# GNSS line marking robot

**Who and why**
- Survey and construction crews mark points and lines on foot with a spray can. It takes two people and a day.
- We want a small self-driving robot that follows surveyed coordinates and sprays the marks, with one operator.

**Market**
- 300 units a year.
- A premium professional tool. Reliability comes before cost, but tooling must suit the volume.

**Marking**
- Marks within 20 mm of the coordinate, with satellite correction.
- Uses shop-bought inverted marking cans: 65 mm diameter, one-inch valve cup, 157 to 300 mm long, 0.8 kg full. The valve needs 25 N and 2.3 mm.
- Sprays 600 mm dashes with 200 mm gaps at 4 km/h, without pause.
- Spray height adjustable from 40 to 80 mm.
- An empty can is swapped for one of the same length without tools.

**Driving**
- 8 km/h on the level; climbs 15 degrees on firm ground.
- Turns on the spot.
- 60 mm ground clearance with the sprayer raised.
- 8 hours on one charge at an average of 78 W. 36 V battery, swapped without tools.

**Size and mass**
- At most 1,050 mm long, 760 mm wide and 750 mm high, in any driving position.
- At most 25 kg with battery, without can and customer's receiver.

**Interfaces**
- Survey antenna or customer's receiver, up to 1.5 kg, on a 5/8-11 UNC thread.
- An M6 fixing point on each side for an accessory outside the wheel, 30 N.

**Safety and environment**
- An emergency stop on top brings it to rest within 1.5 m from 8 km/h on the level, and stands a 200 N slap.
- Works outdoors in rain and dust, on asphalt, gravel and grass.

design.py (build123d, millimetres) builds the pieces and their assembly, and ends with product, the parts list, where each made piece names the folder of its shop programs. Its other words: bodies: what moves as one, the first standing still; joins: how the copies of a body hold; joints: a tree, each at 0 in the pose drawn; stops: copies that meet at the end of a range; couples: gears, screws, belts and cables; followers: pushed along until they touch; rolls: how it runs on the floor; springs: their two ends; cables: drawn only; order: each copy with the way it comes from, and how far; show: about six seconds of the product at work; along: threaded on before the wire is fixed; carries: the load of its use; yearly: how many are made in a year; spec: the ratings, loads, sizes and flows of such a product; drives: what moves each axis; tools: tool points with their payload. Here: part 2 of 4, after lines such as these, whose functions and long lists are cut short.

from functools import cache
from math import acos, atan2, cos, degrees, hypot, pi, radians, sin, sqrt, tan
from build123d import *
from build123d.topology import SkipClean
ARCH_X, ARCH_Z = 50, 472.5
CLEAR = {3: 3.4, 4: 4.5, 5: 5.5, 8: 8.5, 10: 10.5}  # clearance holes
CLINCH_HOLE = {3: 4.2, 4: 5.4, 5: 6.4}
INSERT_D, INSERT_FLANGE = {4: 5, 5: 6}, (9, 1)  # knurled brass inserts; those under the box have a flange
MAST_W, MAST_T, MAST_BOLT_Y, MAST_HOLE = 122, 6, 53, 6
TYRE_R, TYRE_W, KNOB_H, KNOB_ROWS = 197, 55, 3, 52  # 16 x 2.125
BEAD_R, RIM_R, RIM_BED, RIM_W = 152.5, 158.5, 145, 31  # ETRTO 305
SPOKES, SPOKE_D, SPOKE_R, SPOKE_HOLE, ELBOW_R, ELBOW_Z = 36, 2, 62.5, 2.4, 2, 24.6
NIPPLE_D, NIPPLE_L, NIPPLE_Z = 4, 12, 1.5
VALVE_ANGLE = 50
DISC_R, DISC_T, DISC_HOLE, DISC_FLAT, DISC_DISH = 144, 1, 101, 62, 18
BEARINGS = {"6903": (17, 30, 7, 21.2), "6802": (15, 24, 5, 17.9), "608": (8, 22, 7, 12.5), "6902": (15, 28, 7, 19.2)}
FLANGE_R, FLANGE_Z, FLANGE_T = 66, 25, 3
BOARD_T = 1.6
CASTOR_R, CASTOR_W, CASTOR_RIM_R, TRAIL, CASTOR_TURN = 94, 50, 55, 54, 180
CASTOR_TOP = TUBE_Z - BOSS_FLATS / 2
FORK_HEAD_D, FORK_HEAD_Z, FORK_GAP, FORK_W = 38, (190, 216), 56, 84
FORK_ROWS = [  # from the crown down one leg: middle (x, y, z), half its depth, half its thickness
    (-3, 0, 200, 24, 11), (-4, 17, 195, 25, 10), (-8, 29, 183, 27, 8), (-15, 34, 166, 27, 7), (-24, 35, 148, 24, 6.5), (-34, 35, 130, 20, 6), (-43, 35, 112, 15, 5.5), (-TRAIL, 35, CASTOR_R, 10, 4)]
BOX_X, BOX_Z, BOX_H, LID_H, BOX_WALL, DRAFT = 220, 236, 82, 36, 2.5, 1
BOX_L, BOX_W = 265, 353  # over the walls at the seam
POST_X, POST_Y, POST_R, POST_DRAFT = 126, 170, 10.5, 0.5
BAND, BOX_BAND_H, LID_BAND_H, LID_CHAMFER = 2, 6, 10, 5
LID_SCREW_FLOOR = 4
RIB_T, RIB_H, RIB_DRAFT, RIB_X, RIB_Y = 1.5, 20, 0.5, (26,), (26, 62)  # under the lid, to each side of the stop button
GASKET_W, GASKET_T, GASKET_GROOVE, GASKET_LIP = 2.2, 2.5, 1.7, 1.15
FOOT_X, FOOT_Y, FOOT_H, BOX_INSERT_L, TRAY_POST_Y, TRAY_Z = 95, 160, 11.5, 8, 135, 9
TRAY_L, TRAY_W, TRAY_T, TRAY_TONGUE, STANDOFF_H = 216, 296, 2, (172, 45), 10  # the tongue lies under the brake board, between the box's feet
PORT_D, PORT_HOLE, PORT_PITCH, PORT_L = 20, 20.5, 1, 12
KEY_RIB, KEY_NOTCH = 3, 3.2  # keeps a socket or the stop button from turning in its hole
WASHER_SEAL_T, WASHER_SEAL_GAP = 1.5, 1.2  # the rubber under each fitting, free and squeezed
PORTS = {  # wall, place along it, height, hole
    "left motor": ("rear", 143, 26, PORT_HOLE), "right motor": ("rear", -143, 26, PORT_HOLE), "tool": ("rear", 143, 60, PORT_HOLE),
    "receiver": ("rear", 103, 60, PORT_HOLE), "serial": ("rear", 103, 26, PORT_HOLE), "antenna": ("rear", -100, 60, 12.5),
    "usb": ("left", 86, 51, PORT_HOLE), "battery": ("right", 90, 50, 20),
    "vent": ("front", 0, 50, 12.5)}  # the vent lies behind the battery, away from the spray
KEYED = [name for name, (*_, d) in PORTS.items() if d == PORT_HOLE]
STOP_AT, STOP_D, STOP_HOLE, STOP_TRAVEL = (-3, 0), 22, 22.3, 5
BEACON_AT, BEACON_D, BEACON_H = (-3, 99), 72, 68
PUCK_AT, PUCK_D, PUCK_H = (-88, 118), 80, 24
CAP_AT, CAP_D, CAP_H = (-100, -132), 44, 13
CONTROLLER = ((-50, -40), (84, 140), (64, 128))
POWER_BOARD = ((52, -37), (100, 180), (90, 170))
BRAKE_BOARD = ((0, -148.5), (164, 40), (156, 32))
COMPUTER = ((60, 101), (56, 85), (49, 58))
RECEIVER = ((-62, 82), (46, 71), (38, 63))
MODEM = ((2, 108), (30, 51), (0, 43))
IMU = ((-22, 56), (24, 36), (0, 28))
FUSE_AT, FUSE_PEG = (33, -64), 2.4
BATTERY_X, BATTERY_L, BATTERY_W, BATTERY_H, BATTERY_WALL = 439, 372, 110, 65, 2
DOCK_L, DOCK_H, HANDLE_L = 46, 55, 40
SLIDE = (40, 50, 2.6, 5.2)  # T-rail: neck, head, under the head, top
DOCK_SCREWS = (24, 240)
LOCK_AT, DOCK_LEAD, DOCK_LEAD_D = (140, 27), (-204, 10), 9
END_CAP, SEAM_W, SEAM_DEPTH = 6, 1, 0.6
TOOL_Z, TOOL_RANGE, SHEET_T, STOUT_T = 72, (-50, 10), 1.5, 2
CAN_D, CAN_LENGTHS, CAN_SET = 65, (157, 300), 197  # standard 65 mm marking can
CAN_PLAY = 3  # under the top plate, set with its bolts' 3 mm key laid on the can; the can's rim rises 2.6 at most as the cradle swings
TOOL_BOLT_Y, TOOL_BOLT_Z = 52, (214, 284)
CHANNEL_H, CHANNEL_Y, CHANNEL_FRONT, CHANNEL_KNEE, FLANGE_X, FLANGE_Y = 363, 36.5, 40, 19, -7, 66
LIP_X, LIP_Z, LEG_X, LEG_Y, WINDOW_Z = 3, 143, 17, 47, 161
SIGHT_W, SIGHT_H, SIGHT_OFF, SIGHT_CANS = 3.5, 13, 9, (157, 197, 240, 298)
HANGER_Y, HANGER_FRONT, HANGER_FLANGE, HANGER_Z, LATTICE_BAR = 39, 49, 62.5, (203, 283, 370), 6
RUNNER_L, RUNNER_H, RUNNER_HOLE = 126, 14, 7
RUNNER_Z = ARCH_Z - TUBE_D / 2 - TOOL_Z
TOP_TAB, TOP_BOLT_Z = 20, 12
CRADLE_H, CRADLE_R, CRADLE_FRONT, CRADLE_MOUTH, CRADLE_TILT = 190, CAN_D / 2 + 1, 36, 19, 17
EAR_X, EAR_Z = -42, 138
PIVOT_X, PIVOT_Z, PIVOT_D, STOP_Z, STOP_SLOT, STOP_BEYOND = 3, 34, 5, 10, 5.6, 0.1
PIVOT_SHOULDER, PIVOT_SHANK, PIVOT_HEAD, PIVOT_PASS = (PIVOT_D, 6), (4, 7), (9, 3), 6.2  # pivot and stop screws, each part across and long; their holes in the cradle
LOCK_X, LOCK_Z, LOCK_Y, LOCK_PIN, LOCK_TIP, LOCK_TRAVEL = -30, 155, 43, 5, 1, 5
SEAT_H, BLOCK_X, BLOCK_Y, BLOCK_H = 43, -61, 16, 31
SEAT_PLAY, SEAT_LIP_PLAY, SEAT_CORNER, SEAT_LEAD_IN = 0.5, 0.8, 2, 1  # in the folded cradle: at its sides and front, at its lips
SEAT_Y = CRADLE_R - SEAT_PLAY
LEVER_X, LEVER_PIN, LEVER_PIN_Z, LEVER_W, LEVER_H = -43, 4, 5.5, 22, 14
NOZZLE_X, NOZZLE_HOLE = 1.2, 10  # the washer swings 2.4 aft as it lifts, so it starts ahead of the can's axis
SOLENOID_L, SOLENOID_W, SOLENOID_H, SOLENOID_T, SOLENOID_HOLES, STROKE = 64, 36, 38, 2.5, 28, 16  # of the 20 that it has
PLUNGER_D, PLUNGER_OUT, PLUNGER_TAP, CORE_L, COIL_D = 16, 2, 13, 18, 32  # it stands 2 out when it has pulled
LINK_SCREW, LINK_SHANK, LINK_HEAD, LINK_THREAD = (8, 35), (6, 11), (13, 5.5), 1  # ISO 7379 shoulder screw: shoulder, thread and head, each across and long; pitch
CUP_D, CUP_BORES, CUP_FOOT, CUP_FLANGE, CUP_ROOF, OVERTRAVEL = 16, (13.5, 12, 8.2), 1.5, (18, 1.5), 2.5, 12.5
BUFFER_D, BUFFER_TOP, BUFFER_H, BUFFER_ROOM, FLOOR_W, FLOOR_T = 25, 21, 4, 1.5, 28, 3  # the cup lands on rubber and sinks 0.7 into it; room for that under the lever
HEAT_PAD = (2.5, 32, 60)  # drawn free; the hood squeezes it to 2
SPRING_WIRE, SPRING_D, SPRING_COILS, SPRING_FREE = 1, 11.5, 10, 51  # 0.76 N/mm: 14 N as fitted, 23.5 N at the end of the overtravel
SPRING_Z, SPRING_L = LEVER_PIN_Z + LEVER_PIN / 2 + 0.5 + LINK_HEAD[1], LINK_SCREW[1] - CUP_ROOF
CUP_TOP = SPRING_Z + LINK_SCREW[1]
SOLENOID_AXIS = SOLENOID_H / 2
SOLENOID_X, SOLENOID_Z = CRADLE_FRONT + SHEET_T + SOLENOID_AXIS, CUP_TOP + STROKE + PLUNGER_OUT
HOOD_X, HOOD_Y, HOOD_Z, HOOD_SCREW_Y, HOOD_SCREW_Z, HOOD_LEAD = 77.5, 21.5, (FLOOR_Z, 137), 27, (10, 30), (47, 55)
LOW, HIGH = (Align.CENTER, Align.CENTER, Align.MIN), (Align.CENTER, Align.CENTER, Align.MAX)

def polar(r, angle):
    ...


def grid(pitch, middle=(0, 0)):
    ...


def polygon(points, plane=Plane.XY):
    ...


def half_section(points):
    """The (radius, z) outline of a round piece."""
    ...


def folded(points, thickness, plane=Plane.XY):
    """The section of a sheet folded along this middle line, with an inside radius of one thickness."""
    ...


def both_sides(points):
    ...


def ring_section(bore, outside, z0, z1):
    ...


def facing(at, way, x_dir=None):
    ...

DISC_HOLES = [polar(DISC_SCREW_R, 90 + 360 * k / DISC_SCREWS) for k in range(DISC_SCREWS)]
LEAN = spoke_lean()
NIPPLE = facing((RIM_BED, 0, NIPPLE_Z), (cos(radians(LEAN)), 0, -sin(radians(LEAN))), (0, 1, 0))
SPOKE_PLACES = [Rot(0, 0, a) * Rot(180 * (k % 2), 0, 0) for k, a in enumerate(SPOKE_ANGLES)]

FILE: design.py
def make_spoke():
    head = FLANGE_Z - FLANGE_T
    with BuildPart() as spoke:
        with BuildLine(Plane.XZ) as path:
            Line((SPOKE_R, head), (SPOKE_R, ELBOW_Z))
            elbow = CenterArc((SPOKE_R + ELBOW_R, ELBOW_Z), ELBOW_R, 180, -90 - LEAN)
            Line(elbow @ 1, (RIM_BED, NIPPLE_Z))
        with BuildSketch(Plane((SPOKE_R, 0, head))):
            Circle(SPOKE_D / 2)
        sweep(path=path.wire())
        with Locations((SPOKE_R, 0, head)):
            Cone(1.2, 1.9, 1.2, align=HIGH)
    return spoke.part


NIPPLE_OUTSIDE = [(NIPPLE_D / 2, -NIPPLE_L + 2), (NIPPLE_D / 2, -0.5), (3, 0.5), (3, 1.5), (2, 2)]


def make_nipple():
    with BuildPart() as nipple:
        revolve(half_section([(SPOKE_D / 2, -NIPPLE_L + 2), *NIPPLE_OUTSIDE, (SPOKE_D / 2, 2)]), Axis.Z)
    return nipple.part


def make_rim():
    w = RIM_W / 2
    outline = [(RIM_BED - 2, 5), (RIM_BED + 1.5, w), (151.5, w), (152, w - 0.5), (152.5, w), (RIM_R, w), (RIM_R, w - 2.2), (BEAD_R, w - 2.2), (BEAD_R, w - 6), (RIM_BED + 2, 7), (RIM_BED, 5)]
    with BuildPart() as hole:
        revolve(half_section([(0, -5), (NIPPLE_D / 2 + 0.1, -5), (NIPPLE_D / 2 + 0.1, -0.4), (3.1, 0.6), (3.1, 4), (0, 4)]), Axis.Z)
    with BuildPart() as rim:
        revolve(half_section(both_sides(outline)), Axis.Z)
        with Locations(*[place * NIPPLE for place in SPOKE_PLACES]):
            add(hole.part, mode=Mode.SUBTRACT)
        with Locations(VALVE):
            Cylinder(4.25, 12, mode=Mode.SUBTRACT)
    return rim.part


def make_rim_tape():
    """Covers the nipples' heads"""
    with BuildPart() as tape:
        revolve(half_section(both_sides([(RIM_BED + 2.5, 7.2), (RIM_BED + 3.2, 7.5)])), Axis.Z)
        with Locations(VALVE):
            Cylinder(4.25, 12, mode=Mode.SUBTRACT)
    return tape.part


CASING_R = TYRE_W / 2 - 2
CASING_AT = TYRE_R - KNOB_H - CASING_R
VALVE = facing((*polar(RIM_BED, VALVE_ANGLE), 0), (*polar(-1, VALVE_ANGLE), 0))
KNOBS = [(0, 0, 10), (-0.35, 29, 9), (-0.35, -29, 9), (0, 60, 11), (0, -60, 11)]  # place in the pitch, angle from the crown, width


def make_tyre():
    bead = RIM_W / 2 - 2.2
    with BuildPart() as tyre, SkipClean():
        with BuildSketch(Plane.XZ):
            with BuildLine():
                for side in (1, -1):
                    Polyline((RIM_R + 0.5, side * 21.5), (RIM_R + 0.3, side * bead), (BEAD_R, side * bead), (BEAD_R, side * (bead - 3)), (RIM_R + 2.5, side * (bead - 3)), (RIM_R + 3, side * 19.5))
                ThreePointArc((RIM_R + 0.5, 21.5), (CASING_AT + CASING_R, 0), (RIM_R + 0.5, -21.5))
                ThreePointArc((RIM_R + 3, 19.5), (CASING_AT + CASING_R - 3, 0), (RIM_R + 3, -19.5))
            make_face()
        revolve(axis=Axis.Z)
        with BuildPart(mode=Mode.PRIVATE) as row:
            for phase, angle, width in KNOBS:
                with BuildSketch(Plane.XZ.rotated((0, 0, 360 * (phase + 0.4) / KNOB_ROWS))):
                    with Locations(Pos(CASING_AT, 0) * Rot(0, 0, angle) * Pos(CASING_R + KNOB_H, 0)):
                        Rectangle(KNOB_H + 2, width, align=(Align.MAX, Align.CENTER))
                revolve(axis=Axis.Z, revolution_arc=200 / KNOB_ROWS)
        with PolarLocations(0, KNOB_ROWS):
            add(row.part)
    return tyre.part


def make_inner_tube():
    """With a Schrader valve."""
    crown, w = CASING_AT + CASING_R - 3, RIM_W / 2 - 5.3
    with BuildPart() as tube:
        with BuildSketch(Plane.XZ):
            for inset, mode in ((0, Mode.ADD), (1, Mode.SUBTRACT)):
                with BuildLine():
                    Polyline((RIM_R + 3 + inset, 19.5 - inset), (RIM_R + 2.6 + inset, w - inset), (BEAD_R + inset, w - inset), (BEAD_R + inset, inset - w), (RIM_R + 2.6 + inset, inset - w), (RIM_R + 3 + inset, inset - 19.5))
                    ThreePointArc((RIM_R + 3 + inset, 19.5 - inset), (crown - inset, 0), (RIM_R + 3 + inset, inset - 19.5))
                make_face(mode=mode)
        revolve(axis=Axis.Z)
        with Locations(VALVE * Pos(0, 0, RIM_BED - BEAD_R - 0.6)):
            Cylinder(4, 38, align=LOW)
    return tube.part


def make_disc():
    """Spun cone; origin on the hub's seat."""
    slope = atan2(DISC_DISH, DISC_R - DISC_FLAT)
    with BuildPart() as disc:
        revolve(half_section([(DISC_HOLE / 2, 0), (DISC_FLAT, 0), (DISC_R, -DISC_DISH), (DISC_R + DISC_T * sin(slope), DISC_T * cos(slope) - DISC_DISH), (DISC_FLAT + DISC_T * tan(slope / 2), DISC_T), (DISC_HOLE / 2, DISC_T)]), Axis.Z)
        with Locations(*DISC_HOLES):
            Hole(CLEAR[3] / 2)
    return disc.part


# ================================================================ castor
def make_castor_stem():
    bore = BEARINGS["6902"][0] / 2
    low, high = FORK_HEAD_Z[0] + 3, FORK_HEAD_Z[1]
    with BuildPart() as stem:
        revolve(half_section([(0, low - 3), (9.5, low - 3), (9.5, low), (bore, low), (bore, high), (9.5, high), (9.5, high + 0.5), (15, high + 0.5), (15, CASTOR_TOP), (5, CASTOR_TOP), (5, CASTOR_TOP - 18), (0, CASTOR_TOP - 18)]), Axis.Z)
    return stem.part


def make_castor_fork():
    rows = [*[(x, -y, z, a, b) for x, y, z, a, b in FORK_ROWS[:0:-1]], *FORK_ROWS]
    middles = [Vector(*row[:3]) for row in rows]
    low, high = FORK_HEAD_Z
    seat = BEARINGS["6902"][1] / 2
    with BuildPart() as fork, SkipClean():
        for k, row in enumerate(rows):
            way = middles[min(k + 1, len(rows) - 1)] - middles[max(k - 1, 0)]
            with BuildSketch(Plane(middles[k], x_dir=(1, 0, 0), z_dir=(0, way.Y, way.Z))):
                Ellipse(*row[3:])
        loft()
        with BuildPart() as head, Locations((0, 0, low - 3)):
            Cylinder(FORK_HEAD_D / 2, high - low + 3, rotation=(0, 0, 100), align=LOW)
            fillet(head.edges().group_by(Axis.Z)[-1], 3)
        with Locations(*[facing((-TRAIL, side * FORK_GAP / 2, CASTOR_R), (0, side, 0)) for side in (1, -1)]):
            Cone(13, 11.5, (FORK_W - FORK_GAP) / 2, align=LOW)
        revolve(half_section([(0, low - 4), (seat, low - 4), (seat, low + 10), (seat - 2, low + 10), (seat - 2, high - 7), (seat, high - 7), (seat, high + 1), (0, high + 1)]), Axis.Z, mode=Mode.SUBTRACT)
        with Locations(facing((-TRAIL, 0, CASTOR_R), (0, 1, 0))):
            Cylinder(4, 2 * FORK_W, mode=Mode.SUBTRACT)
    return fork.part


def make_castor_axle():
    """The M8 bolt with its thread guards and nut."""
    half = [(0, FORK_W / 2 + 4), (4, FORK_W / 2 + 4), (7, FORK_W / 2 + 1.5), (7, FORK_W / 2), (4, FORK_W / 2), (4, FORK_GAP / 2), (13, FORK_GAP / 2), (13, CASTOR_W / 2 + 0.3), (6, CASTOR_W / 2 + 0.3), (6, CASTOR_W / 2), (4, CASTOR_W / 2)]
    with BuildPart() as axle:
        revolve(half_section(both_sides(half)), Axis.Z)
        with BuildSketch(Plane.XY.offset(FORK_W / 2 + 1), Plane.XY.rotated((180, 0, 0)).offset(FORK_W / 2 + 1)):
            RegularPolygon(2.5, 6, major_radius=False)
        extrude(amount=3, mode=Mode.SUBTRACT)
    return axle.part


def make_castor_wheel():
    w, seat, r = CASTOR_W / 2, BEARINGS["608"][1] / 2, CASTOR_RIM_R
    half = [(9, w - 7), (seat, w - 7), (seat, w), (15, w), (17, 9), (42, 6), (45, 17), (r - 2, 21), (r, 21), (r, 18), (r - 6, 16)]
    with BuildPart() as wheel:
        revolve(half_section(both_sides(half)), Axis.Z)
        with BuildSketch() as windows:
            with PolarLocations(29.5, 3, 30):
                Ellipse(10.5, 23)
            Circle(41, mode=Mode.INTERSECT)
        extrude(amount=w, both=True, mode=Mode.SUBTRACT)
    return wheel.part


def make_castor_tyre():
    r, w = CASTOR_RIM_R, CASTOR_W / 2
    with BuildPart() as tyre:
        with BuildSketch(Plane.XZ):
            with BuildLine():
                Polyline((r + 1, 21), (r, 18), (r - 6, 16), (r - 6, -16), (r, -18), (r + 1, -21))
                for side in (1, -1):
                    ThreePointArc((r + 1, side * 21), (72, side * w), (CASTOR_R - 6.5, side * 17))
                ThreePointArc((CASTOR_R - 6.5, 17), (CASTOR_R, 0), (CASTOR_R - 6.5, -17))
            make_face()
            with Locations((71, 0)):
                Circle(17, mode=Mode.SUBTRACT)
            with Locations((CASTOR_R, 5), (CASTOR_R, -5)):
                Rectangle(5, 1.6, mode=Mode.SUBTRACT)
            with Locations(*[(at, side * z) for at, z in ((63, 23.5), (77, 23.5)) for side in (1, -1)]):  # ribs round the sidewall
                Circle(1.4)
        revolve(axis=Axis.Z)
        with Locations(*[Rot(0, 0, 18 * k + 4.5 * side) * Pos(CASTOR_R - 6, 0, side * 17) * Rot(0, -side * 42, 0) * Rot(side * 25, 0, 0) for k in range(20) for side in (1, -1)]):
            Box(4, 1.8, 15, mode=Mode.SUBTRACT)
    return tyre.part


# ================================================================ electronics box
POSTS = grid((2 * POST_X, 2 * POST_Y))
FEET, TRAY_POSTS = grid((2 * FOOT_X, 2 * FOOT_Y)), grid((2 * FOOT_X, 2 * TRAY_POST_Y))  # blind bosses, so that no screw passes the floor
SLOPE, POST_SLOPE = tan(radians(DRAFT)), tan(radians(POST_DRAFT))


def room_outline(inset, z):
    """The inside of box and lid, clear of the corner posts, moved in by inset."""
    reach, r = 30, POST_R - 0.5 + inset
    with BuildSketch(Plane.XY.offset(z)) as sketch:
        Rectangle(BOX_L - 2 * (BOX_WALL + inset), BOX_W - 2 * (BOX_WALL + inset))
        with Locations(*grid((2 * (POST_X + reach), 2 * (POST_Y + reach)))):
            RectangleRounded(2 * (reach + r), 2 * (reach + r), r, mode=Mode.SUBTRACT)
    return sketch.sketch


def drafted_block(length, width, z, height):
    """Narrows away from the seam at z."""
    with BuildPart() as block:
        for level, less in ((z, 0), (z + height, 2 * SLOPE * abs(height))):
            with BuildSketch(Plane.XY.offset(level)):
                Rectangle(length - less, width - less)
        loft()
    return block.part


def port(name):
    """Where a fitting seats on the box's wall, with z pointing out."""
    wall, along, z, _ = PORTS[name]
    out = {"rear": Vector(-1, 0, 0), "front": Vector(1, 0, 0), "left": Vector(0, 1, 0), "right": Vector(0, -1, 0)}[wall]
    across, half = (Vector(0, 1, 0), BOX_L / 2) if wall in ("rear", "front") else (Vector(1, 0, 0), BOX_W / 2)
    return facing(out * (half - SLOPE * (BOX_H - z)) + across * along + Vector(0, 0, z), out - Vector(0, 0, SLOPE), across)


@cache
def box_outside():
    with BuildPart() as box:
        add(drafted_block(BOX_L, BOX_W, BOX_H, -BOX_H))
        add(drafted_block(BOX_L + 2 * BAND, BOX_W + 2 * BAND, BOX_H, -BOX_BAND_H))
        with Locations(*POSTS):
            Cone(POST_R - POST_SLOPE * BOX_H, POST_R, BOX_H, align=LOW)
            Cone(8, 6.6, BOX_H - BOX_WALL, align=LOW, mode=Mode.SUBTRACT)  # cored from below
        with Locations(*[(x, y, BOX_H) for x, y in POSTS]):
            Cone(4.8, 5, 11, align=HIGH)
        with Locations(*FEET):
            Cylinder(INSERT_D[5] / 2, FOOT_H - BOX_WALL, align=LOW, mode=Mode.SUBTRACT)
            Cylinder(INSERT_FLANGE[0] / 2 + 0.1, INSERT_FLANGE[1], align=LOW, mode=Mode.SUBTRACT)
    return box.part


@cache
def box_inside():
    """All that the mould's core forms."""
    with BuildPart() as room:
        loft([room_outline(SLOPE * (BOX_H - BOX_WALL), BOX_WALL), room_outline(0, BOX_H)], ruled=True)
        fillet(room.edges().group_by(Axis.Z)[0], BOX_WALL / 2)
        for places, d, height in ((FEET, INSERT_D[5], FOOT_H), (TRAY_POSTS, INSERT_D[4], TRAY_Z)):
            with Locations(*places):
                Cone(d + 0.2, d, height, align=LOW, mode=Mode.SUBTRACT)
        for places, top, depth in ((POSTS, BOX_H, 9), (TRAY_POSTS, TRAY_Z, 7)):
            with Locations(*[(x, y, top) for x, y in places]):
                Cylinder(INSERT_D[4] / 2, depth, align=HIGH)
    return room.part


def make_box():
    with BuildPart() as box:
        add(box_outside())
        add(box_inside(), mode=Mode.SUBTRACT)
        for name, (*_, d) in PORTS.items():
            with Locations(port(name)):
                Cylinder(d / 2, 2 * BOX_WALL + 2, mode=Mode.SUBTRACT)
        with Locations(*[port(name) * Pos(0, PORT_D / 2) for name in KEYED]):
            Cylinder(KEY_NOTCH / 2, 2 * BOX_WALL + 2, mode=Mode.SUBTRACT)
    return box.part


def gasket_outline(play=0):
    with BuildSketch() as sketch:
        add(room_outline(-GASKET_LIP - GASKET_W - play, 0))
        add(room_outline(play - GASKET_LIP, 0), mode=Mode.SUBTRACT)
    return sketch.sketch


LID_HOLES = [(STOP_AT, STOP_HOLE), (BEACON_AT, PORT_HOLE), (PUCK_AT, PORT_HOLE), (CAP_AT, PORT_HOLE)]


@cache
def lid_outside():
    with BuildPart() as lid:
        add(drafted_block(BOX_L, BOX_W, 0, LID_H))
        chamfer(lid.edges().group_by(Axis.Z)[-1], LID_CHAMFER)
        add(drafted_block(BOX_L + 2 * BAND, BOX_W + 2 * BAND, 0, LID_BAND_H))
        with Locations(*POSTS):
            Cone(POST_R, POST_R - SLOPE * LID_H, LID_H, align=LOW)
        with Locations(*[(x, y, LID_SCREW_FLOOR) for x, y in POSTS]):
            Cone(6.8, 7.3, LID_H - LID_SCREW_FLOOR, align=LOW, mode=Mode.SUBTRACT)
    return lid.part


@cache
def lid_inside():
    """All that the mould's core forms."""
    knee, ceiling = LID_H - LID_CHAMFER - 1.2, LID_H - BOX_WALL
    with BuildPart() as room:
        loft([room_outline(0, 0), room_outline(SLOPE * knee, knee), room_outline(SLOPE * knee + ceiling - knee, ceiling)], ruled=True)
        root, tip = RIB_T / 2, RIB_T / 2 - RIB_H * tan(radians(RIB_DRAFT))
        for plane, middle, offsets in ((Plane.XZ, STOP_AT[0], RIB_X), (Plane.YZ, STOP_AT[1], RIB_Y)):
            for at in [middle + side * offset for offset in offsets for side in (1, -1)]:
                extrude(polygon([(at - root, ceiling), (at - tip, ceiling - RIB_H), (at + tip, ceiling - RIB_H), (at + root, ceiling)], plane), BOX_W, both=True, mode=Mode.SUBTRACT)
        extrude(gasket_outline(0.15), GASKET_GROOVE)
        with Locations(*POSTS):
            Cone(CLEAR[4] / 2 + 0.06, CLEAR[4] / 2, LID_SCREW_FLOOR, align=LOW)
        for at, d in LID_HOLES:
            with Locations((*at, ceiling)):
                Cylinder(d / 2, BOX_WALL, align=LOW)
        with Locations((STOP_AT[0], STOP_AT[1] + STOP_D / 2, ceiling)):
            Cylinder(KEY_NOTCH / 2, BOX_WALL, align=LOW)
    return room.part


def make_lid():
    with BuildPart() as lid:
        add(lid_outside())
        add(lid_inside(), mode=Mode.SUBTRACT)
    return lid.part


def make_gasket():
    with BuildPart() as gasket:
        extrude(gasket_outline(), GASKET_T)
    return gasket.part


def screws_of(unit, middle=None):
    """The two long boards have a third pair halfway."""
    middle, (x, y) = middle or unit[0], unit[2]
    return grid((x, y), middle) + grid((x, 0) if y > x else (0, y), middle) * (unit in (POWER_BOARD, BRAKE_BOARD))


STANDOFFS = [at for unit in (POWER_BOARD, BRAKE_BOARD, COMPUTER, RECEIVER, MODEM, IMU) for at in screws_of(unit)]


def make_tray():
    with BuildPart() as tray:
        with BuildSketch():
            RectangleRounded(TRAY_L, TRAY_W, 8)
            with Locations(BRAKE_BOARD[0]):
                RectangleRounded(*TRAY_TONGUE, 5)
            for places, d in ((TRAY_POSTS, CLEAR[4] + 0.5), (STANDOFFS, CLINCH_HOLE[3]), (screws_of(CONTROLLER), CLINCH_HOLE[4])):
                with Locations(*places):
                    Circle(d / 2, mode=Mode.SUBTRACT)
        extrude(amount=TRAY_T)
    return tray.part


def board_outline(unit):
    with BuildSketch() as sketch:
        RectangleRounded(*unit[1], 3)
        with Locations(*screws_of(unit, (0, 0))):
            Circle(1.6, mode=Mode.SUBTRACT)
    return sketch.sketch


def make_power_board():
    """Main and branch fuses, stop relays with switched precharge, the brakes' interlock, 12 V and 5 V converters, solenoid driver and beacon switches"""
    with BuildPart() as board:
        extrude(board_outline(POWER_BOARD), BOARD_T)
        with Locations(FUSE_AT):
            Hole(FUSE_PEG / 2)
    return board.part


def make_brake_board():
    """For each motor a relay that stops it through three resistors, and one that shorts it a second later"""
    with BuildPart() as board:
        extrude(board_outline(BRAKE_BOARD), BOARD_T)
    return board.part


def make_module(unit, parts):
    """A bought board with its chips and sockets, each (x, y, length, width, height)."""
    with BuildPart() as module:
        extrude(board_outline(unit), BOARD_T)
        for x, y, *size in parts:
            with Locations((x, y, BOARD_T)):
                Box(*size, align=LOW)
    return module.part


COMPUTER_PARTS = [(0, -4, 22, 22, 8), (-24, 0, 5, 48, 8), (-12, 34, 14, 17, 15), (8, 34, 14, 17, 15), (23, -8, 7, 22, 6), (0, -37, 34, 6, 6)]
RECEIVER_PARTS = [(0, 0, 30, 40, 5), (0, -29, 7, 7, 8), (0, 29, 24, 5, 7)]
MODEM_PARTS = [(-3, 0, 20, 28, 3), (11, 8, 5, 5, 5), (11, -6, 5, 12, 5)]
IMU_PARTS = [(-4, 0, 12, 14, 5), (8, 0, 5, 14, 6)]
CONTROLLER_BASE, CONTROLLER_H = 4, 24


def make_controller():
    (length, width), pitch = CONTROLLER[1:]
    with BuildPart() as controller:
        Box(length, width, CONTROLLER_BASE, align=LOW)
        with Locations((6, 0, 0)):
            Box(length - 16, width - 26, CONTROLLER_H, align=LOW)
        with Locations((8 - length / 2, 0, 0)):
            Box(12, width - 34, 16, align=LOW)  # terminals of supply, phases and Hall sensors
        with Locations(*[(6, y, CONTROLLER_H) for y in range(-36, 37, 9)]):
            Box(length - 24, 4, 6, mode=Mode.SUBTRACT)
        with Locations(*grid(pitch)):
            Hole(CLEAR[4] / 2)
    return controller.part


def port_shank(bore=0):
    return [(bore / 2, -PORT_L), (PORT_D / 2, -PORT_L), (PORT_D / 2, 0)]


def make_port_nut(d=PORT_D, across=24):
    with BuildPart() as nut:
        with BuildSketch():
            RegularPolygon(across / 2, 6, major_radius=False)
            Circle(d / 2, mode=Mode.SUBTRACT)
        extrude(amount=4)
    return nut.part


@cache
def key_rib(d):
    """On a fitting's shank, as deep as its seal and most of the wall."""
    with BuildPart() as rib, Locations((0, d / 2)):
        Cylinder(KEY_RIB / 2, WASHER_SEAL_GAP + BOX_WALL - 0.3, align=HIGH)
    return rib.part


def make_socket(coupling):
    with BuildPart() as socket:
        revolve(half_section([*port_shank(), (13, 0), (13, 3), (coupling / 2, 3), (coupling / 2, 12), (0, 12)]), Axis.Z)
        add(key_rib(PORT_D))
    return socket.part


PLUG_L = 44


def make_plug(coupling):
    r = coupling / 2
    with BuildPart() as plug:
        revolve(half_section([(r, 4), (r + 2.5, 4), (r + 2.5, 17), (r - 0.5, 19), (r - 0.5, 30), (r + 0.5, 30), (r + 0.5, 39), (r - 4, PLUG_L), (0, PLUG_L), (0, 12), (r, 12)]), Axis.Z)
        with Locations((0, 0, 10)), PolarLocations(r + 3.5, 10):
            Cylinder(1.8, 14, mode=Mode.SUBTRACT)
    return plug.part


def make_capped_socket(tethered=False):
    with BuildPart() as socket:
        revolve(half_section([*port_shank(), (15, 0), (15, 3), (13, 3), (13, 5), (15.5, 5), (15.5, 14), (13, 16), (0, 16)]), Axis.Z)
        with Locations((0, 0, 11)), PolarLocations(20, 6):
            Cylinder(6, 12, mode=Mode.SUBTRACT)
        add(key_rib(PORT_D))
        if tethered:
            extrude(polygon([(14, 1), (36, 4), (36, 6), (14, 13), (14, 11.5), (32, 5), (14, 2.5)], Plane.YZ), 1, both=True)
    return socket.part


def make_serial_socket():
    """D-sub 9 under a flap."""
    with BuildPart() as socket:
        with BuildSketch():
            RectangleRounded(36, 26, 4)
        extrude(amount=9)
        chamfer(socket.edges().group_by(Axis.Z)[-1], 1.5)
        Cylinder(PORT_D / 2, PORT_L, align=HIGH)
        add(key_rib(PORT_D))
    return socket.part


ANTENNA_SOCKET_L = 24


def make_antenna_socket():
    """TNC bulkhead with the cable's plug on it."""
    with BuildPart() as socket:
        revolve(half_section([(0, -PORT_L), (6, -PORT_L), (6, 0), (9.5, 0), (9.5, 2.5), (5.5, 2.5), (5.5, 6), (7, 6), (7, 18), (3.5, 18), (3.5, ANTENNA_SOCKET_L), (0, ANTENNA_SOCKET_L)]), Axis.Z)
    return socket.part


BREATHER_D, BREATHER_BORE, BREATHER_FLATS, BREATHER_HEAD, BREATHER_CAP, BREATHER_WINDOW = 12, 7, 19, 3, (16, 4), 2  # M12 x 1; the cap's diameter and height


def make_vent():
    """Lets the sealed box breathe and keeps water out. The membrane across its bore is not drawn"""
    with BuildPart() as vent:
        with BuildSketch():
            RegularPolygon(BREATHER_FLATS / 2, 6, major_radius=False)
        extrude(amount=BREATHER_HEAD)
        Cylinder(BREATHER_CAP[0] / 2, BREATHER_HEAD + BREATHER_CAP[1], align=LOW)
        Cylinder(BREATHER_D / 2, PORT_L, align=HIGH)
        with Locations((0, 0, -PORT_L)):
            Cylinder(BREATHER_BORE / 2, PORT_L + BREATHER_HEAD + BREATHER_WINDOW, align=LOW, mode=Mode.SUBTRACT)
        with Locations((0, 0, BREATHER_HEAD)), PolarLocations(0, 2, angular_range=180):
            Box(BREATHER_FLATS, BREATHER_WINDOW, BREATHER_WINDOW, align=LOW, mode=Mode.SUBTRACT)
    return vent.part


def make_washer_seal(bore, outside, keyed=False):
    """Drawn free, evenly into the wall and the fitting; z = 0 is the fitting's face."""
    squeeze = (WASHER_SEAL_T - WASHER_SEAL_GAP) / 2
    with BuildPart() as seal:
        revolve(ring_section(bore, outside, squeeze - WASHER_SEAL_T, squeeze), Axis.Z)
        if keyed:
            with Locations((0, bore / 2)):
                Hole(KEY_RIB / 2)
    return seal.part


def make_grommet(hole, bore, wall, lip):
    with BuildPart() as grommet:
        r = hole / 2
        revolve(half_section([(bore / 2, -wall - 2), (r - 0.5, -wall - 2), (r + 1, -wall), (r, -wall), (r, 0), (r + lip, 0), (r + lip - 1, 2), (bore / 2, 2.5)]), Axis.Z)
    return grommet.part

def make_stop_body():
    """22 mm panel mounting."""
    with BuildPart() as body:
        revolve(half_section([(0, -13), (STOP_D / 2, -13), (STOP_D / 2, 0), (14.75, 0), (14.75, 22), (9.1, 22), (9.1, 8), (0, 8)]), Axis.Z)
        add(key_rib(STOP_D))
    return body.part


def make_stop_head():
    with BuildPart() as head:
        with BuildSketch(Plane.XZ):
            with BuildLine():
                Polyline((0, 41), (0, 8 + STOP_TRAVEL), (9, 8 + STOP_TRAVEL), (9, 22 + STOP_TRAVEL), (15, 22 + STOP_TRAVEL), (15, 22), (16, 22), (16, 31), (19, 32), (19, 36))
                ThreePointArc((19, 36), (11, 39.6), (0, 41))
            make_face()
        revolve(axis=Axis.Z)
    return head.part


STOP_DEEP = 47


def make_stop_contacts():
    with BuildPart() as contacts:
        with Locations((0, 0, -13)):
            Box(30, 38, 6, align=HIGH)
            with Locations((-5.2, 0, 0), (5.2, 0, 0)):
                Box(10, 38, STOP_DEEP - 13, align=HIGH)
    return contacts.part


BEACON_FOOT = 16


def make_beacon_base():
    r = BEACON_D / 2
    with BuildPart() as base:
        revolve(half_section([*port_shank(), (r, 0), (r, 4), (r - 1.5, BEACON_FOOT), (0, BEACON_FOOT)]), Axis.Z)
    return base.part


def make_beacon_dome():
    r = BEACON_D / 2 - 3
    knee = BEACON_H - r + 1.5
    with BuildPart() as dome:
        with BuildSketch(Plane.XZ):
            with BuildLine():
                Polyline((r - 3.5, knee), (r - 2, BEACON_FOOT), (r + 1.5, BEACON_FOOT), (r + 1.5, BEACON_FOOT + 4), (r, BEACON_FOOT + 5), (r - 1.5, knee))
                CenterArc((0, knee), r - 1.5, 0, 90)
                Line((0, BEACON_H), (0, BEACON_H - 2))
                CenterArc((0, knee), r - 3.5, 0, 90)
            make_face()
        revolve(axis=Axis.Z)
        with Locations((0, 0, BEACON_FOOT + 6)), PolarLocations(r + 0.2, 24):
            Cylinder(1.3, knee - BEACON_FOOT - 6, rotation=(0, -4, 0), align=LOW, mode=Mode.SUBTRACT)  # lens ribs
    return dome.part


def make_beacon_lamp():
    with BuildPart() as lamp:
        with BuildSketch(Plane.XY.offset(BEACON_FOOT)):
            RegularPolygon(14, 6, major_radius=False)
        extrude(amount=34)
        for z in (14, 26):
            with Locations((0, 0, BEACON_FOOT + z)), PolarLocations(15, 6, 30):
                Box(3, 5, 5)
    return lamp.part


def make_puck(d, height):
    r = d / 2
    with BuildPart() as puck:
        revolve(half_section([*port_shank(), (r, 0), (r, 0.25 * height), (0.9 * r, 0.35 * height), (0.85 * r, height), (0, height)]), Axis.Z)
        fillet(puck.edges().group_by(Axis.Z)[-1], 3)
    return puck.part


# ================================================================ battery
def slide_section(play, plane):
    neck, head, under, top = SLIDE
    half = [(neck / 2 + play, 0), (neck / 2 + play, under - play), (head / 2 + play, under - play), (head / 2 + play, top), (0, top)]
    return polygon([*half, *[(-x, z) for x, z in half[-2::-1]]], plane)


def bowed_end(start, length, width, z, side):
    with BuildSketch(Plane.XY.offset(z)) as sketch:
        with BuildLine():
            corner = side * (start + 0.62 * length)
            Polyline((-width / 2, corner), (-width / 2, side * start), (width / 2, side * start), (width / 2, corner))
            ThreePointArc((width / 2, corner), (0, side * (start + length)), (-width / 2, corner))
        make_face()
        fillet([v for v in sketch.vertices() if abs(v.Y) > start + 1], 10)
    return sketch.sketch


LOCK_DEEP = 24


def make_battery_dock():
    """The slide rail, with four steel inserts, and the housing of the spring contacts."""
    with BuildPart() as dock:
        extrude(bowed_end(BATTERY_L / 2, DOCK_L, BATTERY_W - 2, 0, -1), DOCK_H, dir=(0, 0, 1))
        fillet([e for e in dock.edges().group_by(Axis.Z)[-1] if e.center().Y < -BATTERY_L / 2 - 1], 4)
        extrude(slide_section(0, Plane.XZ), BATTERY_L / 2, both=True)
        with Locations(facing((1 - BATTERY_W / 2, *DOCK_LEAD), (-1, 0, 0))):  # the lead's kink sleeve
            Cone(7.5, 6, 10, align=LOW)
            Cylinder(DOCK_LEAD_D / 2 + 0.1, 10, align=LOW, mode=Mode.SUBTRACT)
        with Locations(*grid(DOCK_SCREWS)):
            Cylinder(2, SLIDE[3], align=LOW, mode=Mode.SUBTRACT)
    return dock.part


def make_battery_case():
    floor = SLIDE[3] + BATTERY_WALL
    with BuildPart() as case:
        with BuildSketch(Plane.XZ):
            with Locations((0, BATTERY_H / 2 + 0.25)):
                RectangleRounded(BATTERY_W, BATTERY_H - 0.5, 5)
        extrude(amount=BATTERY_L / 2, both=True)
        with BuildSketch(*[Plane.XZ.offset(side * (BATTERY_L / 2 - END_CAP)) for side in (1, -1)]), Locations((0, BATTERY_H / 2 + 0.25)):  # seams of the end caps
            Rectangle(BATTERY_W + 2, BATTERY_H + 2)
            RectangleRounded(BATTERY_W - 2 * SEAM_DEPTH, BATTERY_H - 0.5 - 2 * SEAM_DEPTH, 5 - SEAM_DEPTH, mode=Mode.SUBTRACT)
        extrude(amount=SEAM_W / 2, both=True, mode=Mode.SUBTRACT)
        with BuildPart() as handle:
            extrude(bowed_end(BATTERY_L / 2, HANDLE_L, BATTERY_W - 2, 6, 1), BATTERY_H - 8, dir=(0, 0, 1))
            end = BATTERY_L / 2 + HANDLE_L
            extrude(polygon([(BATTERY_L / 2, 6), (end, 24), (end, BATTERY_H - 20), (BATTERY_L / 2, BATTERY_H - 2)], Plane.YZ), BATTERY_W, both=True, mode=Mode.INTERSECT)
            extrude(bowed_end(BATTERY_L / 2, HANDLE_L - 11, BATTERY_W - 22, 0, 1), BATTERY_H, dir=(0, 0, 1), mode=Mode.SUBTRACT)
        extrude(slide_section(0.2, Plane.XZ), BATTERY_L / 2, both=True, mode=Mode.SUBTRACT)
        with Locations((0, 0, floor)):
            Box(BATTERY_W - 2 * BATTERY_WALL, BATTERY_L - 2 * BATTERY_WALL, BATTERY_H - floor - BATTERY_WALL, align=LOW, mode=Mode.SUBTRACT)
        with Locations(facing((BATTERY_W / 2, *LOCK_AT), (1, 0, 0))):
            Cylinder(10, 2, align=LOW)
            Cylinder(10, LOCK_DEEP, align=HIGH)
            Cylinder(6.1, 60, mode=Mode.SUBTRACT)
        with Locations(facing((BATTERY_W / 2, LOCK_AT[0] + 26, LOCK_AT[1] + 14), (1, 0, 0))):
            Cylinder(9, 3, align=LOW)  # cap of the four-pin charging socket
    return case.part


def make_battery_cells():
    """Sixty 3.5 Ah 18650 cells, 10 in series by 6, on their nickel strips"""
    pitch, back = 18.2, BATTERY_WALL + 1 - BATTERY_W / 2
    middle = SLIDE[3] + BATTERY_WALL + pitch + 9
    with BuildPart() as cells:
        with BuildSketch(Plane((back, 0, middle), x_dir=(0, 1, 0), z_dir=(1, 0, 0))):
            with GridLocations(pitch, pitch, 20, 3):
                Circle(9)
        extrude(amount=65)
        with Locations((back - 0.5, 0, middle), (back + 65.5, 0, middle)):
            Box(1, 19 * pitch + 8, 2 * pitch + 8)
    return cells.part


def make_battery_board():
    """Protection board with its switches' heat spreader"""
    with BuildPart() as board:
        with Locations((BATTERY_WALL + 67 - BATTERY_W / 2, -60, BATTERY_H / 2)):
            Box(BOARD_T, 110, 44, align=(Align.MIN, Align.CENTER, Align.CENTER))
            Box(8, 60, 34, align=(Align.MIN, Align.CENTER, Align.CENTER))
    return board.part


def make_battery_key():
    """Key and barrel; z runs out along the barrel, from the case's face."""
    back = -LOCK_DEEP - 0.1
    with BuildPart() as key:
        revolve(half_section([(0, back - 6), (8, back - 6), (8, back), (6, back), (6, 2.1), (7.5, 2.1), (7.5, 3), (0, 3)]), Axis.Z)
        Box(7, 2, 14, align=LOW)
        with BuildSketch(Plane.XZ):
            with Locations((0, 23)):
                RectangleRounded(22, 20, 6)
                with Locations((0, 5)):
                    Circle(2.5, mode=Mode.SUBTRACT)
        extrude(amount=2.5, both=True)
    return key.part


# ================================================================ spray tool
DIAGONAL = sqrt(0.5)
FACET_MIDDLE = ((CHANNEL_KNEE + CHANNEL_FRONT) / 2, CHANNEL_Y - (CHANNEL_FRONT - CHANNEL_KNEE) / 2)
SLOT_FACES = [Plane((CHANNEL_FRONT, 0, 0), x_dir=(0, 1, 0), z_dir=(1, 0, 0)),  # the channel's three front faces: inside, z outward, y up
              *[Plane((FACET_MIDDLE[0], side * FACET_MIDDLE[1], 0), x_dir=(-side, 1, 0), z_dir=(1, side, 0)) for side in (1, -1)]]
TOOL_BOLTS = [(y, z) for z in TOOL_BOLT_Z for y in (TOOL_BOLT_Y, -TOOL_BOLT_Y)]
TOP_PLATE_Z = SEAT_H + CAN_SET + CAN_PLAY
TILT = Pos(PIVOT_X, 0, PIVOT_Z) * Rot(0, -CRADLE_TILT, 0) * Pos(-PIVOT_X, 0, -PIVOT_Z)


def lattice(x0, x1, z0, z1, plane):
    """The four windows of a braced cross."""
    slope = degrees(atan2(z1 - z0, x1 - x0))
    with BuildSketch(plane) as sketch:
        with Locations(((x0 + x1) / 2, (z0 + z1) / 2)):
            Rectangle(x1 - x0, z1 - z0)
            for angle in (slope, -slope):
                Rectangle(200, LATTICE_BAR, rotation=angle, mode=Mode.SUBTRACT)
        fillet(sketch.vertices(), 1)
    return sketch.sketch


def make_hanger():
    """The lattice carrier that the tool is clamped to."""
    foot, sill, head = HANGER_Z
    t, top = STOUT_T, RUNNER_Z - 2 * STOUT_T
    x0, x1 = FLANGE_X + 2 * t, HANGER_FRONT - t  # the flat of the side walls
    with BuildPart() as hanger:
        section = both_sides([(FLANGE_X + t / 2, HANGER_FLANGE), (FLANGE_X + t / 2, HANGER_Y + t / 2), (HANGER_FRONT + t / 2, HANGER_Y + t / 2)])
        extrude(folded(section, t, Plane.XY.offset(foot)), top - foot, dir=(0, 0, 1))
        outline = [(FLANGE_X, foot), (x0 + 4, foot), (x1 - 3, sill - 4), (x1 - 3, sill), (HANGER_FRONT + t, sill), (HANGER_FRONT + t, head), (x1 - 3, head), (x1 - 3, top), (x0 + 3, top), (x0 + 3, head), (FLANGE_X, head)]
        extrude(polygon(outline, Plane.XZ), HANGER_FLANGE, both=True, mode=Mode.INTERSECT)
        extrude(lattice(9 - HANGER_Y, HANGER_Y - 9, sill + 7, head - 7, Plane.YZ.offset(HANGER_FRONT)), t, dir=(1, 0, 0), mode=Mode.SUBTRACT)
        extrude(lattice(x0 + 7, x1 - 7, sill + 7, head - 7, Plane.XZ), HANGER_FLANGE, both=True, mode=Mode.SUBTRACT)
        with BuildSketch(Plane.XZ) as gusset:
            add(polygon([(x0 + 7, sill), (x1 - 10, sill), (x0 + 7, foot + 20)]))
            fillet(gusset.vertices(), 1.5)
        extrude(amount=HANGER_FLANGE, both=True, mode=Mode.SUBTRACT)
        with BuildSketch(Plane.YZ.offset(FLANGE_X)):
            with Locations(*TOOL_BOLTS):
                Circle(CLINCH_HOLE[5] / 2)
        extrude(amount=t, mode=Mode.SUBTRACT)
    return hanger.part


def make_runner():
    """Joins the hanger to the arches; its wide holes take up the scatter of both weldments. Origin on its top."""
    half, t = MAST_BOLT_Y - HANGER_Y - 1.5 * STOUT_T, STOUT_T
    with BuildPart() as runner:
        extrude(folded([(-half, -RUNNER_H), (-half, -t / 2), (half, -t / 2), (half, -RUNNER_H)], t, Plane.YZ), RUNNER_L / 2, both=True)
        with Locations((ARCH_X, 0), (-ARCH_X, 0)):
            Hole(RUNNER_HOLE / 2)
    return runner.part


def make_channel():
    t, h = SHEET_T, SHEET_T / 2
    skew = h * tan(radians(22.5))
    section = both_sides([(LIP_X, FLANGE_Y - h), (FLANGE_X - h, FLANGE_Y - h), (FLANGE_X - h, CHANNEL_Y + h), (CHANNEL_KNEE + skew, CHANNEL_Y + h), (CHANNEL_FRONT + h, CHANNEL_Y - CHANNEL_FRONT + CHANNEL_KNEE + skew)])
    low, high = (SEAT_H + can + CAN_PLAY + TOP_BOLT_Z for can in CAN_LENGTHS)
    with BuildPart() as channel:
        extrude(folded(section, t), CHANNEL_H, dir=(0, 0, 1))
        with Locations((LEG_X, 0, 0)):
            Box(CHANNEL_FRONT, 2 * FLANGE_Y, WINDOW_Z, align=(Align.MIN, Align.CENTER, Align.MIN), mode=Mode.SUBTRACT)
        for side in (1, -1):
            taper = [(LEG_Y, 0), (FLANGE_Y - 2 * t - 2, LIP_Z), (FLANGE_Y + 1, LIP_Z), (FLANGE_Y + 1, 0)]
            extrude(polygon([(side * y, z) for y, z in taper], Plane.YZ), CHANNEL_KNEE, both=True, mode=Mode.SUBTRACT)
        with BuildSketch(Plane.YZ.offset(FLANGE_X)):
            with Locations(*[(y, z - sum(TOOL_RANGE) / 2) for y, z in TOOL_BOLTS]):
                SlotOverall(TOOL_RANGE[1] - TOOL_RANGE[0] + 5.2, 5.8, rotation=90)
        extrude(amount=-t, mode=Mode.SUBTRACT)
        with BuildSketch(*SLOT_FACES):
            with Locations((0, (low + high) / 2)):
                SlotOverall(high - low + 4.2, 4.6, rotation=90)
        extrude(amount=t, mode=Mode.SUBTRACT)
        with BuildSketch(*SLOT_FACES[1:]):  # marks for the usual can lengths
            with Locations(*[(u, SEAT_H + can + CAN_PLAY + 5) for can in SIGHT_CANS for u in (-SIGHT_OFF, SIGHT_OFF)]):
                SlotOverall(SIGHT_H, SIGHT_W, rotation=90)
        extrude(amount=t, mode=Mode.SUBTRACT)
        with BuildSketch(Plane.XZ):
            with Locations((PIVOT_X, PIVOT_Z)):
                Circle(PIVOT_D / 2 + 0.15)
            with BuildLine(mode=Mode.PRIVATE) as swing:
                short = degrees((STOP_SLOT - PIVOT_D) / 2 / (PIVOT_Z - STOP_Z)) - STOP_BEYOND
                CenterArc((PIVOT_X, PIVOT_Z), PIVOT_Z - STOP_Z, short - 90, CRADLE_TILT - 2 * short)
            SlotArc(swing.wire(), STOP_SLOT)  # its ends stop the cradle where the lock's pin drops in
        extrude(amount=CHANNEL_Y + t, both=True, mode=Mode.SUBTRACT)
    return channel.part


def make_top_plate():
    """Takes the can's reaction; origin on its underside."""
    t, inset = SHEET_T, 2 * SHEET_T
    edge, line = CHANNEL_Y - 1.5, CHANNEL_KNEE + CHANNEL_Y - inset / DIAGONAL
    with BuildPart() as plate:
        extrude(polygon(both_sides([(FLANGE_X - 2, edge), (line - edge, edge), (CHANNEL_FRONT - inset, line - CHANNEL_FRONT + inset)])), t, dir=(0, 0, 1))
        for face in SLOT_FACES:
            across = Plane(face.origin, x_dir=face.z_dir, z_dir=-face.x_dir)
            extrude(folded([(-inset - 2, t / 2), (-t / 2, t / 2), (-t / 2, TOP_TAB)], t, across), TOP_TAB / 2, both=True)
        with BuildSketch(*SLOT_FACES):
            with Locations((0, TOP_BOLT_Z)):
                Circle(CLEAR[4] / 2)
        extrude(amount=-t, mode=Mode.SUBTRACT)
    return plate.part


def cradle_outline(r, front, mouth):
    """The cradle's octagon at r from the can's axis, from one lip round to the other."""
    line = r / DIAGONAL
    return both_sides([(mouth - line, mouth), (r - line, r), (line - r, r), (front, line - front)])


SIDE_SCREWS = [facing((PIVOT_X, side * SEAT_Y, z), (0, side, 0)) for z in (PIVOT_Z, STOP_Z) for side in (1, -1)]  # on the seat, z outward; they pass the cradle freely
HOOD_SCREWS = [facing((CRADLE_R / DIAGONAL - HOOD_SCREW_Y, side * HOOD_SCREW_Y, z), (1, side, 0)) for z in HOOD_SCREW_Z for side in (1, -1)]
SOLENOID_SCREWS = [facing((CRADLE_FRONT, 0, SOLENOID_Z + SOLENOID_L / 2 + s * SOLENOID_HOLES / 2), (-1, 0, 0)) for s in (-1, 1)]
FOLDED_HOLE = 4.8  # for M4 screws whose holes lie on different folds
LOCK_OPEN = (TILT.inverse() * Pos(LOCK_X, 0, LOCK_Z)).position
LEVER_SLOT = (LEVER_W + 1, 25, 32)  # wide, high behind the can's axis, high ahead of it


def make_cradle():
    t, h = SHEET_T, SHEET_T / 2
    knee = (CRADLE_R + h) * tan(radians(22.5)) - 3  # where the flat of the side wall is sure to lie
    with BuildPart() as cradle:
        extrude(folded(cradle_outline(CRADLE_R + h, CRADLE_FRONT + h, CRADLE_MOUTH), t), CRADLE_H, dir=(0, 0, 1))
        with Locations((-knee, 0, EAR_Z - 4)):
            Box(CAN_D, CAN_D, CRADLE_H, align=(Align.MAX, Align.MAX, Align.MIN), mode=Mode.SUBTRACT)
        with BuildSketch(Plane.XZ.offset(CRADLE_R)) as ear:
            add(polygon([(-knee, EAR_Z), (EAR_X + 6, EAR_Z), (EAR_X, EAR_Z + 6), (EAR_X, CRADLE_H - 20), (-knee - 6, CRADLE_H), (-knee, CRADLE_H)]))
        extrude(amount=t, dir=(0, -1, 0))
        with BuildSketch(Plane.XZ.offset(CRADLE_R)):
            for x, z in ((LOCK_X, LOCK_Z), (LOCK_OPEN.X, LOCK_OPEN.Z)):
                with Locations((x, z)):
                    SlotOverall(LOCK_PIN + 1.5, LOCK_PIN + 0.6, rotation=degrees(atan2(z - PIVOT_Z, x - PIVOT_X)))
        extrude(amount=t, mode=Mode.SUBTRACT)
        lip = Plane((CRADLE_MOUTH - (CRADLE_R + h) / DIAGONAL, CRADLE_MOUTH, 0), x_dir=(1, 1, 0), z_dir=(1, -1, 0))
        extrude(polygon([(-1, CRADLE_H - 26), (9, CRADLE_H + 1), (-1, CRADLE_H + 1)], lip), t, both=True, mode=Mode.SUBTRACT)  # leads the can in
        for side in (1, -1):
            facet = Plane((CRADLE_FRONT, side * (CRADLE_R / DIAGONAL - CRADLE_FRONT), 0), x_dir=(-1, side, 0), z_dir=(side, 1, 0))
            with BuildSketch(facet):
                Rectangle(8, 2 * LEVER_SLOT[2])
            extrude(amount=2 * t, both=True, mode=Mode.SUBTRACT)
        with Locations((CRADLE_FRONT, 0, 0)):
            Box(4 * t, 2 * (CRADLE_R / DIAGONAL - CRADLE_FRONT), 2 * LEVER_SLOT[2], mode=Mode.SUBTRACT)
        for places, d in ((SIDE_SCREWS, PIVOT_PASS), (SOLENOID_SCREWS, CLEAR[4]), (HOOD_SCREWS, FOLDED_HOLE)):
            with Locations(*places):
                Cylinder(d / 2, 4 * t, mode=Mode.SUBTRACT)
    return cradle.part


SEAT_BORE = [(12, 0), (12, 20), (17, 20), (17, 27), (22, 32), (22, 36), (27, SEAT_H - 2), (27, SEAT_H)]
SEAT_BEVEL, LEVER_SLOT_X, LEVER_SLOT_R, INSERT_DEPTH = 12, LEVER_X - 10, 4.5, 7.5


def seat_plan(tail):
    """The octagon in the cradle, with or without the block behind it. It bears only on the two slanted front faces, to which the hood's screws draw it as into a vee."""
    ahead, behind, front = CRADLE_R / DIAGONAL, (CRADLE_R - SEAT_LIP_PLAY) / DIAGONAL, CRADLE_FRONT - SEAT_PLAY
    with BuildSketch() as plan:
        corners = both_sides([(BLOCK_Y - behind, BLOCK_Y), (SEAT_Y - behind, SEAT_Y), (ahead - SEAT_Y, SEAT_Y), (front, ahead - front)])
        add(polygon([(BLOCK_X, BLOCK_Y), *corners, (BLOCK_X, -BLOCK_Y)] if tail else corners))
        fillet([v for v in plan.vertices() if v.X > corners[0][0] + 1], SEAT_CORNER)
        if tail:
            fillet([v for v in plan.vertices() if abs(v.X - corners[0][0]) < 0.01], 8)
            fillet(plan.vertices().group_by(Axis.X)[0], SEAT_CORNER)
    return plan.sketch


def make_seat():
    """Centres the dome and the one-inch valve cup of a 65 mm can; the trigger lever lies in its foot."""
    with BuildPart() as seat:
        extrude(seat_plan(True), BLOCK_H, dir=(0, 0, 1))
        extrude(polygon([(BLOCK_X, BLOCK_H - SEAT_BEVEL), (BLOCK_X + SEAT_BEVEL, BLOCK_H), (BLOCK_X, BLOCK_H)], Plane.XZ), BLOCK_Y, both=True, mode=Mode.SUBTRACT)
        extrude(seat_plan(False), SEAT_H, dir=(0, 0, 1))
        chamfer(seat.edges().group_by(Axis.Z)[-1], SEAT_LEAD_IN)
        revolve(half_section([(0, 0), *SEAT_BORE, (0, SEAT_H)]), Axis.Z, mode=Mode.SUBTRACT)
        with BuildSketch(), Locations((LEVER_SLOT_X, 0)):
            RectangleRounded(2 * CAN_D, LEVER_SLOT[0], LEVER_SLOT_R, align=(Align.MIN, Align.CENTER))
        extrude(amount=LEVER_SLOT[1], mode=Mode.SUBTRACT)
        Box(CAN_D, LEVER_SLOT[0], LEVER_SLOT[2], align=(Align.MIN, Align.CENTER, Align.MIN), mode=Mode.SUBTRACT)
        with Locations(facing((LEVER_X, 0, LEVER_PIN_Z), (0, 1, 0))):
            Cylinder(LEVER_PIN / 2, 2 * BLOCK_Y + 2, mode=Mode.SUBTRACT)
        with Locations(*SIDE_SCREWS, *HOOD_SCREWS):
            add(insert_hole(), mode=Mode.SUBTRACT)
    return seat.part


@cache
def insert_hole():
    with BuildPart() as hole:
        revolve(half_section([(0, 0), (INSERT_D[4] / 2, 0), (INSERT_D[4] / 2, -INSERT_DEPTH), (0, -INSERT_DEPTH - 0.3 * INSERT_D[4])]), Axis.Z)
    return hole.part


def make_lever():
    """Can lift the nozzle 7 for the solenoid's 16: the valve takes 2.3, which leaves 0 to 4.7 for the play under the top plate and for a short nozzle"""
    t, y = SHEET_T, (LEVER_W - SHEET_T) / 2
    with BuildPart() as lever:
        extrude(folded([(-y, 0), (-y, LEVER_H - t / 2), (y, LEVER_H - t / 2), (y, 0)], t, Plane.YZ.offset(LEVER_X - 5)), SOLENOID_X - LEVER_X + 15, dir=(1, 0, 0))
        with Locations((SOLENOID_X - 10, 0, LEVER_H - 2 * t - 0.5)):
            Box(30, LEVER_W, LEVER_H, align=(Align.MIN, Align.CENTER, Align.MIN), mode=Mode.SUBTRACT)
        with Locations((NOZZLE_X, 0, LEVER_H)):
            Cylinder(NOZZLE_HOLE / 2, 4 * t, mode=Mode.SUBTRACT)
        with BuildSketch(Plane.XZ):
            with Locations((LEVER_X, LEVER_PIN_Z)):
                Circle(LEVER_PIN / 2 + 0.15)
            with Locations((SOLENOID_X + 1, 0)):
                RectangleRounded(10, 2 * LEVER_PIN_Z + LEVER_PIN, 1)  # the notch that lies on the spring cup's pin
            with Locations((SOLENOID_X, 0)):
                RectangleRounded(BUFFER_D + 2, 2 * (CUP_FOOT + BUFFER_ROOM), 1)
        extrude(amount=LEVER_W, both=True, mode=Mode.SUBTRACT)
    return lever.part


NOZZLE_OUTSIDE = [(NOZZLE_HOLE / 2 - 0.3, -4), (NOZZLE_HOLE / 2 + 0.25, -2.3), (NOZZLE_HOLE / 2 + 0.25, 0), (8, 0), (8, 2.5)]
NOZZLE_INSIDE = [(4.75, 2.5), (3.75, 1.5), (3.75, -4)]
NOZZLE_NECK = (NOZZLE_HOLE - 0.1, (-1.85, 0))


def make_nozzle_washer():
    """Snaps into the lever; the nozzle's spout points through it"""
    with BuildPart() as washer:
        revolve(half_section(NOZZLE_OUTSIDE + NOZZLE_INSIDE), Axis.Z)
        revolve(ring_section(NOZZLE_NECK[0], NOZZLE_HOLE + 1, *NOZZLE_NECK[1]), Axis.Z, mode=Mode.SUBTRACT)
    return washer.part


HOOD_GROMMET = 10


def make_hood():
    """Covers the solenoid and gives off its heat."""
    t, h = SHEET_T, SHEET_T / 2
    line, (foot, top) = (CRADLE_R + t + h) / DIAGONAL, HOOD_Z
    with BuildPart() as hood:
        extrude(folded(both_sides([(line - 33, 33), (line - HOOD_Y - h, HOOD_Y + h), (HOOD_X + h, HOOD_Y + h)]), t, Plane.XY.offset(foot)), top - foot, dir=(0, 0, 1))
        extrude(folded([(HOOD_X + h, top - 2), (HOOD_X + h, top + 3.25), (CRADLE_FRONT + t + 1, top + 3.25)], t, Plane.XZ), HOOD_Y - 3, both=True)
        with Locations(*HOOD_SCREWS):
            Cylinder(FOLDED_HOLE / 2, 4 * t + 1, mode=Mode.SUBTRACT)
        with Locations(facing((HOOD_LEAD[0], HOOD_Y, HOOD_LEAD[1]), (0, 1, 0))):
            Cylinder(HOOD_GROMMET / 2, 4 * t, mode=Mode.SUBTRACT)
    return hood.part


def make_hood_floor():
    """Welded under both walls of the hood; it carries the buffer and keeps the plunger in. A landing of 0.12 J gives 330 N and 70 MPa. Origin on its top"""
    with BuildPart() as floor:
        Box(FLOOR_W, 2 * (HOOD_Y + SHEET_T), FLOOR_T, align=HIGH)
    return floor.part


def make_buffer():
    with BuildPart() as buffer:
        Cone(BUFFER_TOP / 2, BUFFER_D / 2, BUFFER_H, align=HIGH)
    return buffer.part


def make_heat_pad():
    """Between the solenoid's frame and the hood."""
    with BuildPart() as pad:
        Box(*HEAT_PAD, align=(Align.MIN, Align.CENTER, Align.CENTER))
    return pad.part


def make_solenoid_frame():
    """z runs up along the plunger from the frame's foot; its base is at -x."""
    t = SOLENOID_T
    with BuildPart() as frame:
        with Locations((-SOLENOID_AXIS, 0, 0)):
            Box(SOLENOID_H, SOLENOID_W, SOLENOID_L, align=(Align.MIN, Align.CENTER, Align.MIN))
        with Locations((t - SOLENOID_AXIS, 0, t)):
            Box(SOLENOID_H - 2 * t, SOLENOID_W, SOLENOID_L - 2 * t, align=(Align.MIN, Align.CENTER, Align.MIN), mode=Mode.SUBTRACT)
        with Locations((0, 0, SOLENOID_L)):
            Cylinder(PLUNGER_D / 2, CORE_L, align=HIGH)  # the fixed core, which the plunger meets
        Cylinder(PLUNGER_D / 2 + 0.1, t, align=LOW, mode=Mode.SUBTRACT)
        Cylinder(1, SOLENOID_L, align=LOW, mode=Mode.SUBTRACT)  # vent
        with Locations(*[facing((-SOLENOID_AXIS, 0, (SOLENOID_L + s * SOLENOID_HOLES) / 2), (1, 0, 0)) for s in (-1, 1)]):
            Cylinder(2, t, align=LOW, mode=Mode.SUBTRACT)
    return frame.part


def make_solenoid_coil():
    with BuildPart() as coil:
        revolve(ring_section(PLUNGER_D + 0.2, COIL_D, SOLENOID_T, SOLENOID_L - SOLENOID_T), Axis.Z)
    return coil.part


PLUNGER_END = -PLUNGER_OUT - STROKE


def make_solenoid_plunger():
    """Its end is tapped M6."""
    with BuildPart() as plunger:
        revolve(ring_section(0, PLUNGER_D, PLUNGER_END, SOLENOID_L - CORE_L - STROKE), Axis.Z)
        with Locations((0, 0, PLUNGER_END)):
            Cylinder(LINK_SHANK[0] / 2, PLUNGER_TAP, align=LOW, mode=Mode.SUBTRACT)
    return plunger.part


CUP_EDGE = 0.3
CUP_LEVELS = (SPRING_Z + OVERTRAVEL, CUP_TOP - CUP_ROOF, CUP_TOP)  # where each bore ends


def make_spring_cup():
    """Hangs on the plunger by a preloaded spring and lifts the lever by its pin. Once the valve is open the spring gives, so the plunger always gets home, where it holds on little current"""
    with BuildPart() as cup:
        revolve(ring_section(0, CUP_D, CUP_FOOT, CUP_TOP), Axis.Z)
        revolve(ring_section(0, CUP_FLANGE[0], CUP_FOOT, CUP_FOOT + CUP_FLANGE[1]), Axis.Z)  # spreads its landing on the buffer
        for d, top in zip(CUP_BORES, CUP_LEVELS):
            Cylinder(d / 2, top, align=LOW, mode=Mode.SUBTRACT)
        chamfer(cup.edges().group_by(Axis.Z)[0], CUP_EDGE)
        with Locations(facing((0, 0, LEVER_PIN_Z), (0, 1, 0))):
            Cylinder(LEVER_PIN / 2, 2 * CUP_D, mode=Mode.SUBTRACT)
    return cup.part


def make_link_spring():
    """Its preload is 32 N at the nozzle, more than the valve takes"""
    with BuildPart() as spring:
        revolve(ring_section(SPRING_D - 2 * SPRING_WIRE, SPRING_D, 0, SPRING_L), Axis.Z)
    return spring.part


def make_lock_bracket():
    t, x = STOUT_T, FLANGE_X - SHEET_T
    with BuildPart() as bracket:
        extrude(folded([(x - t / 2, -FLANGE_Y + 7), (x - t / 2, -LOCK_Y - t / 2), (LOCK_X - 12, -LOCK_Y - t / 2)], t), 22, both=True)
        with BuildSketch(Plane.XZ) as outline:
            add(polygon(both_sides([(x, 22), (x - 9, 22), (LOCK_X - 12, 7)])))
            fillet(outline.vertices().group_by(Axis.X)[0], 8)
            with Locations((LOCK_X, 0)):
                Circle(10.2 / 2, mode=Mode.SUBTRACT)
        extrude(amount=FLANGE_Y, both=True, mode=Mode.INTERSECT)
        fillet(bracket.edges().filter_by(Axis.X).group_by(Axis.Y)[0], 4)
        with Locations(*[facing((x, -FLANGE_Y + 12, side * 15), (1, 0, 0)) for side in (1, -1)]):  # for the pins of the welding jig
            Cylinder(1.5, 2 * t, mode=Mode.SUBTRACT)
    return bracket.part


LOCK_THREAD = 7.5


def make_lock_body():
    with BuildPart() as body:
        with BuildSketch():
            RegularPolygon(7, 6, major_radius=False)
        extrude(amount=5)
        Cylinder(5, LOCK_THREAD, align=HIGH)
        Hole(LOCK_PIN / 2 + 0.03)
    return body.part
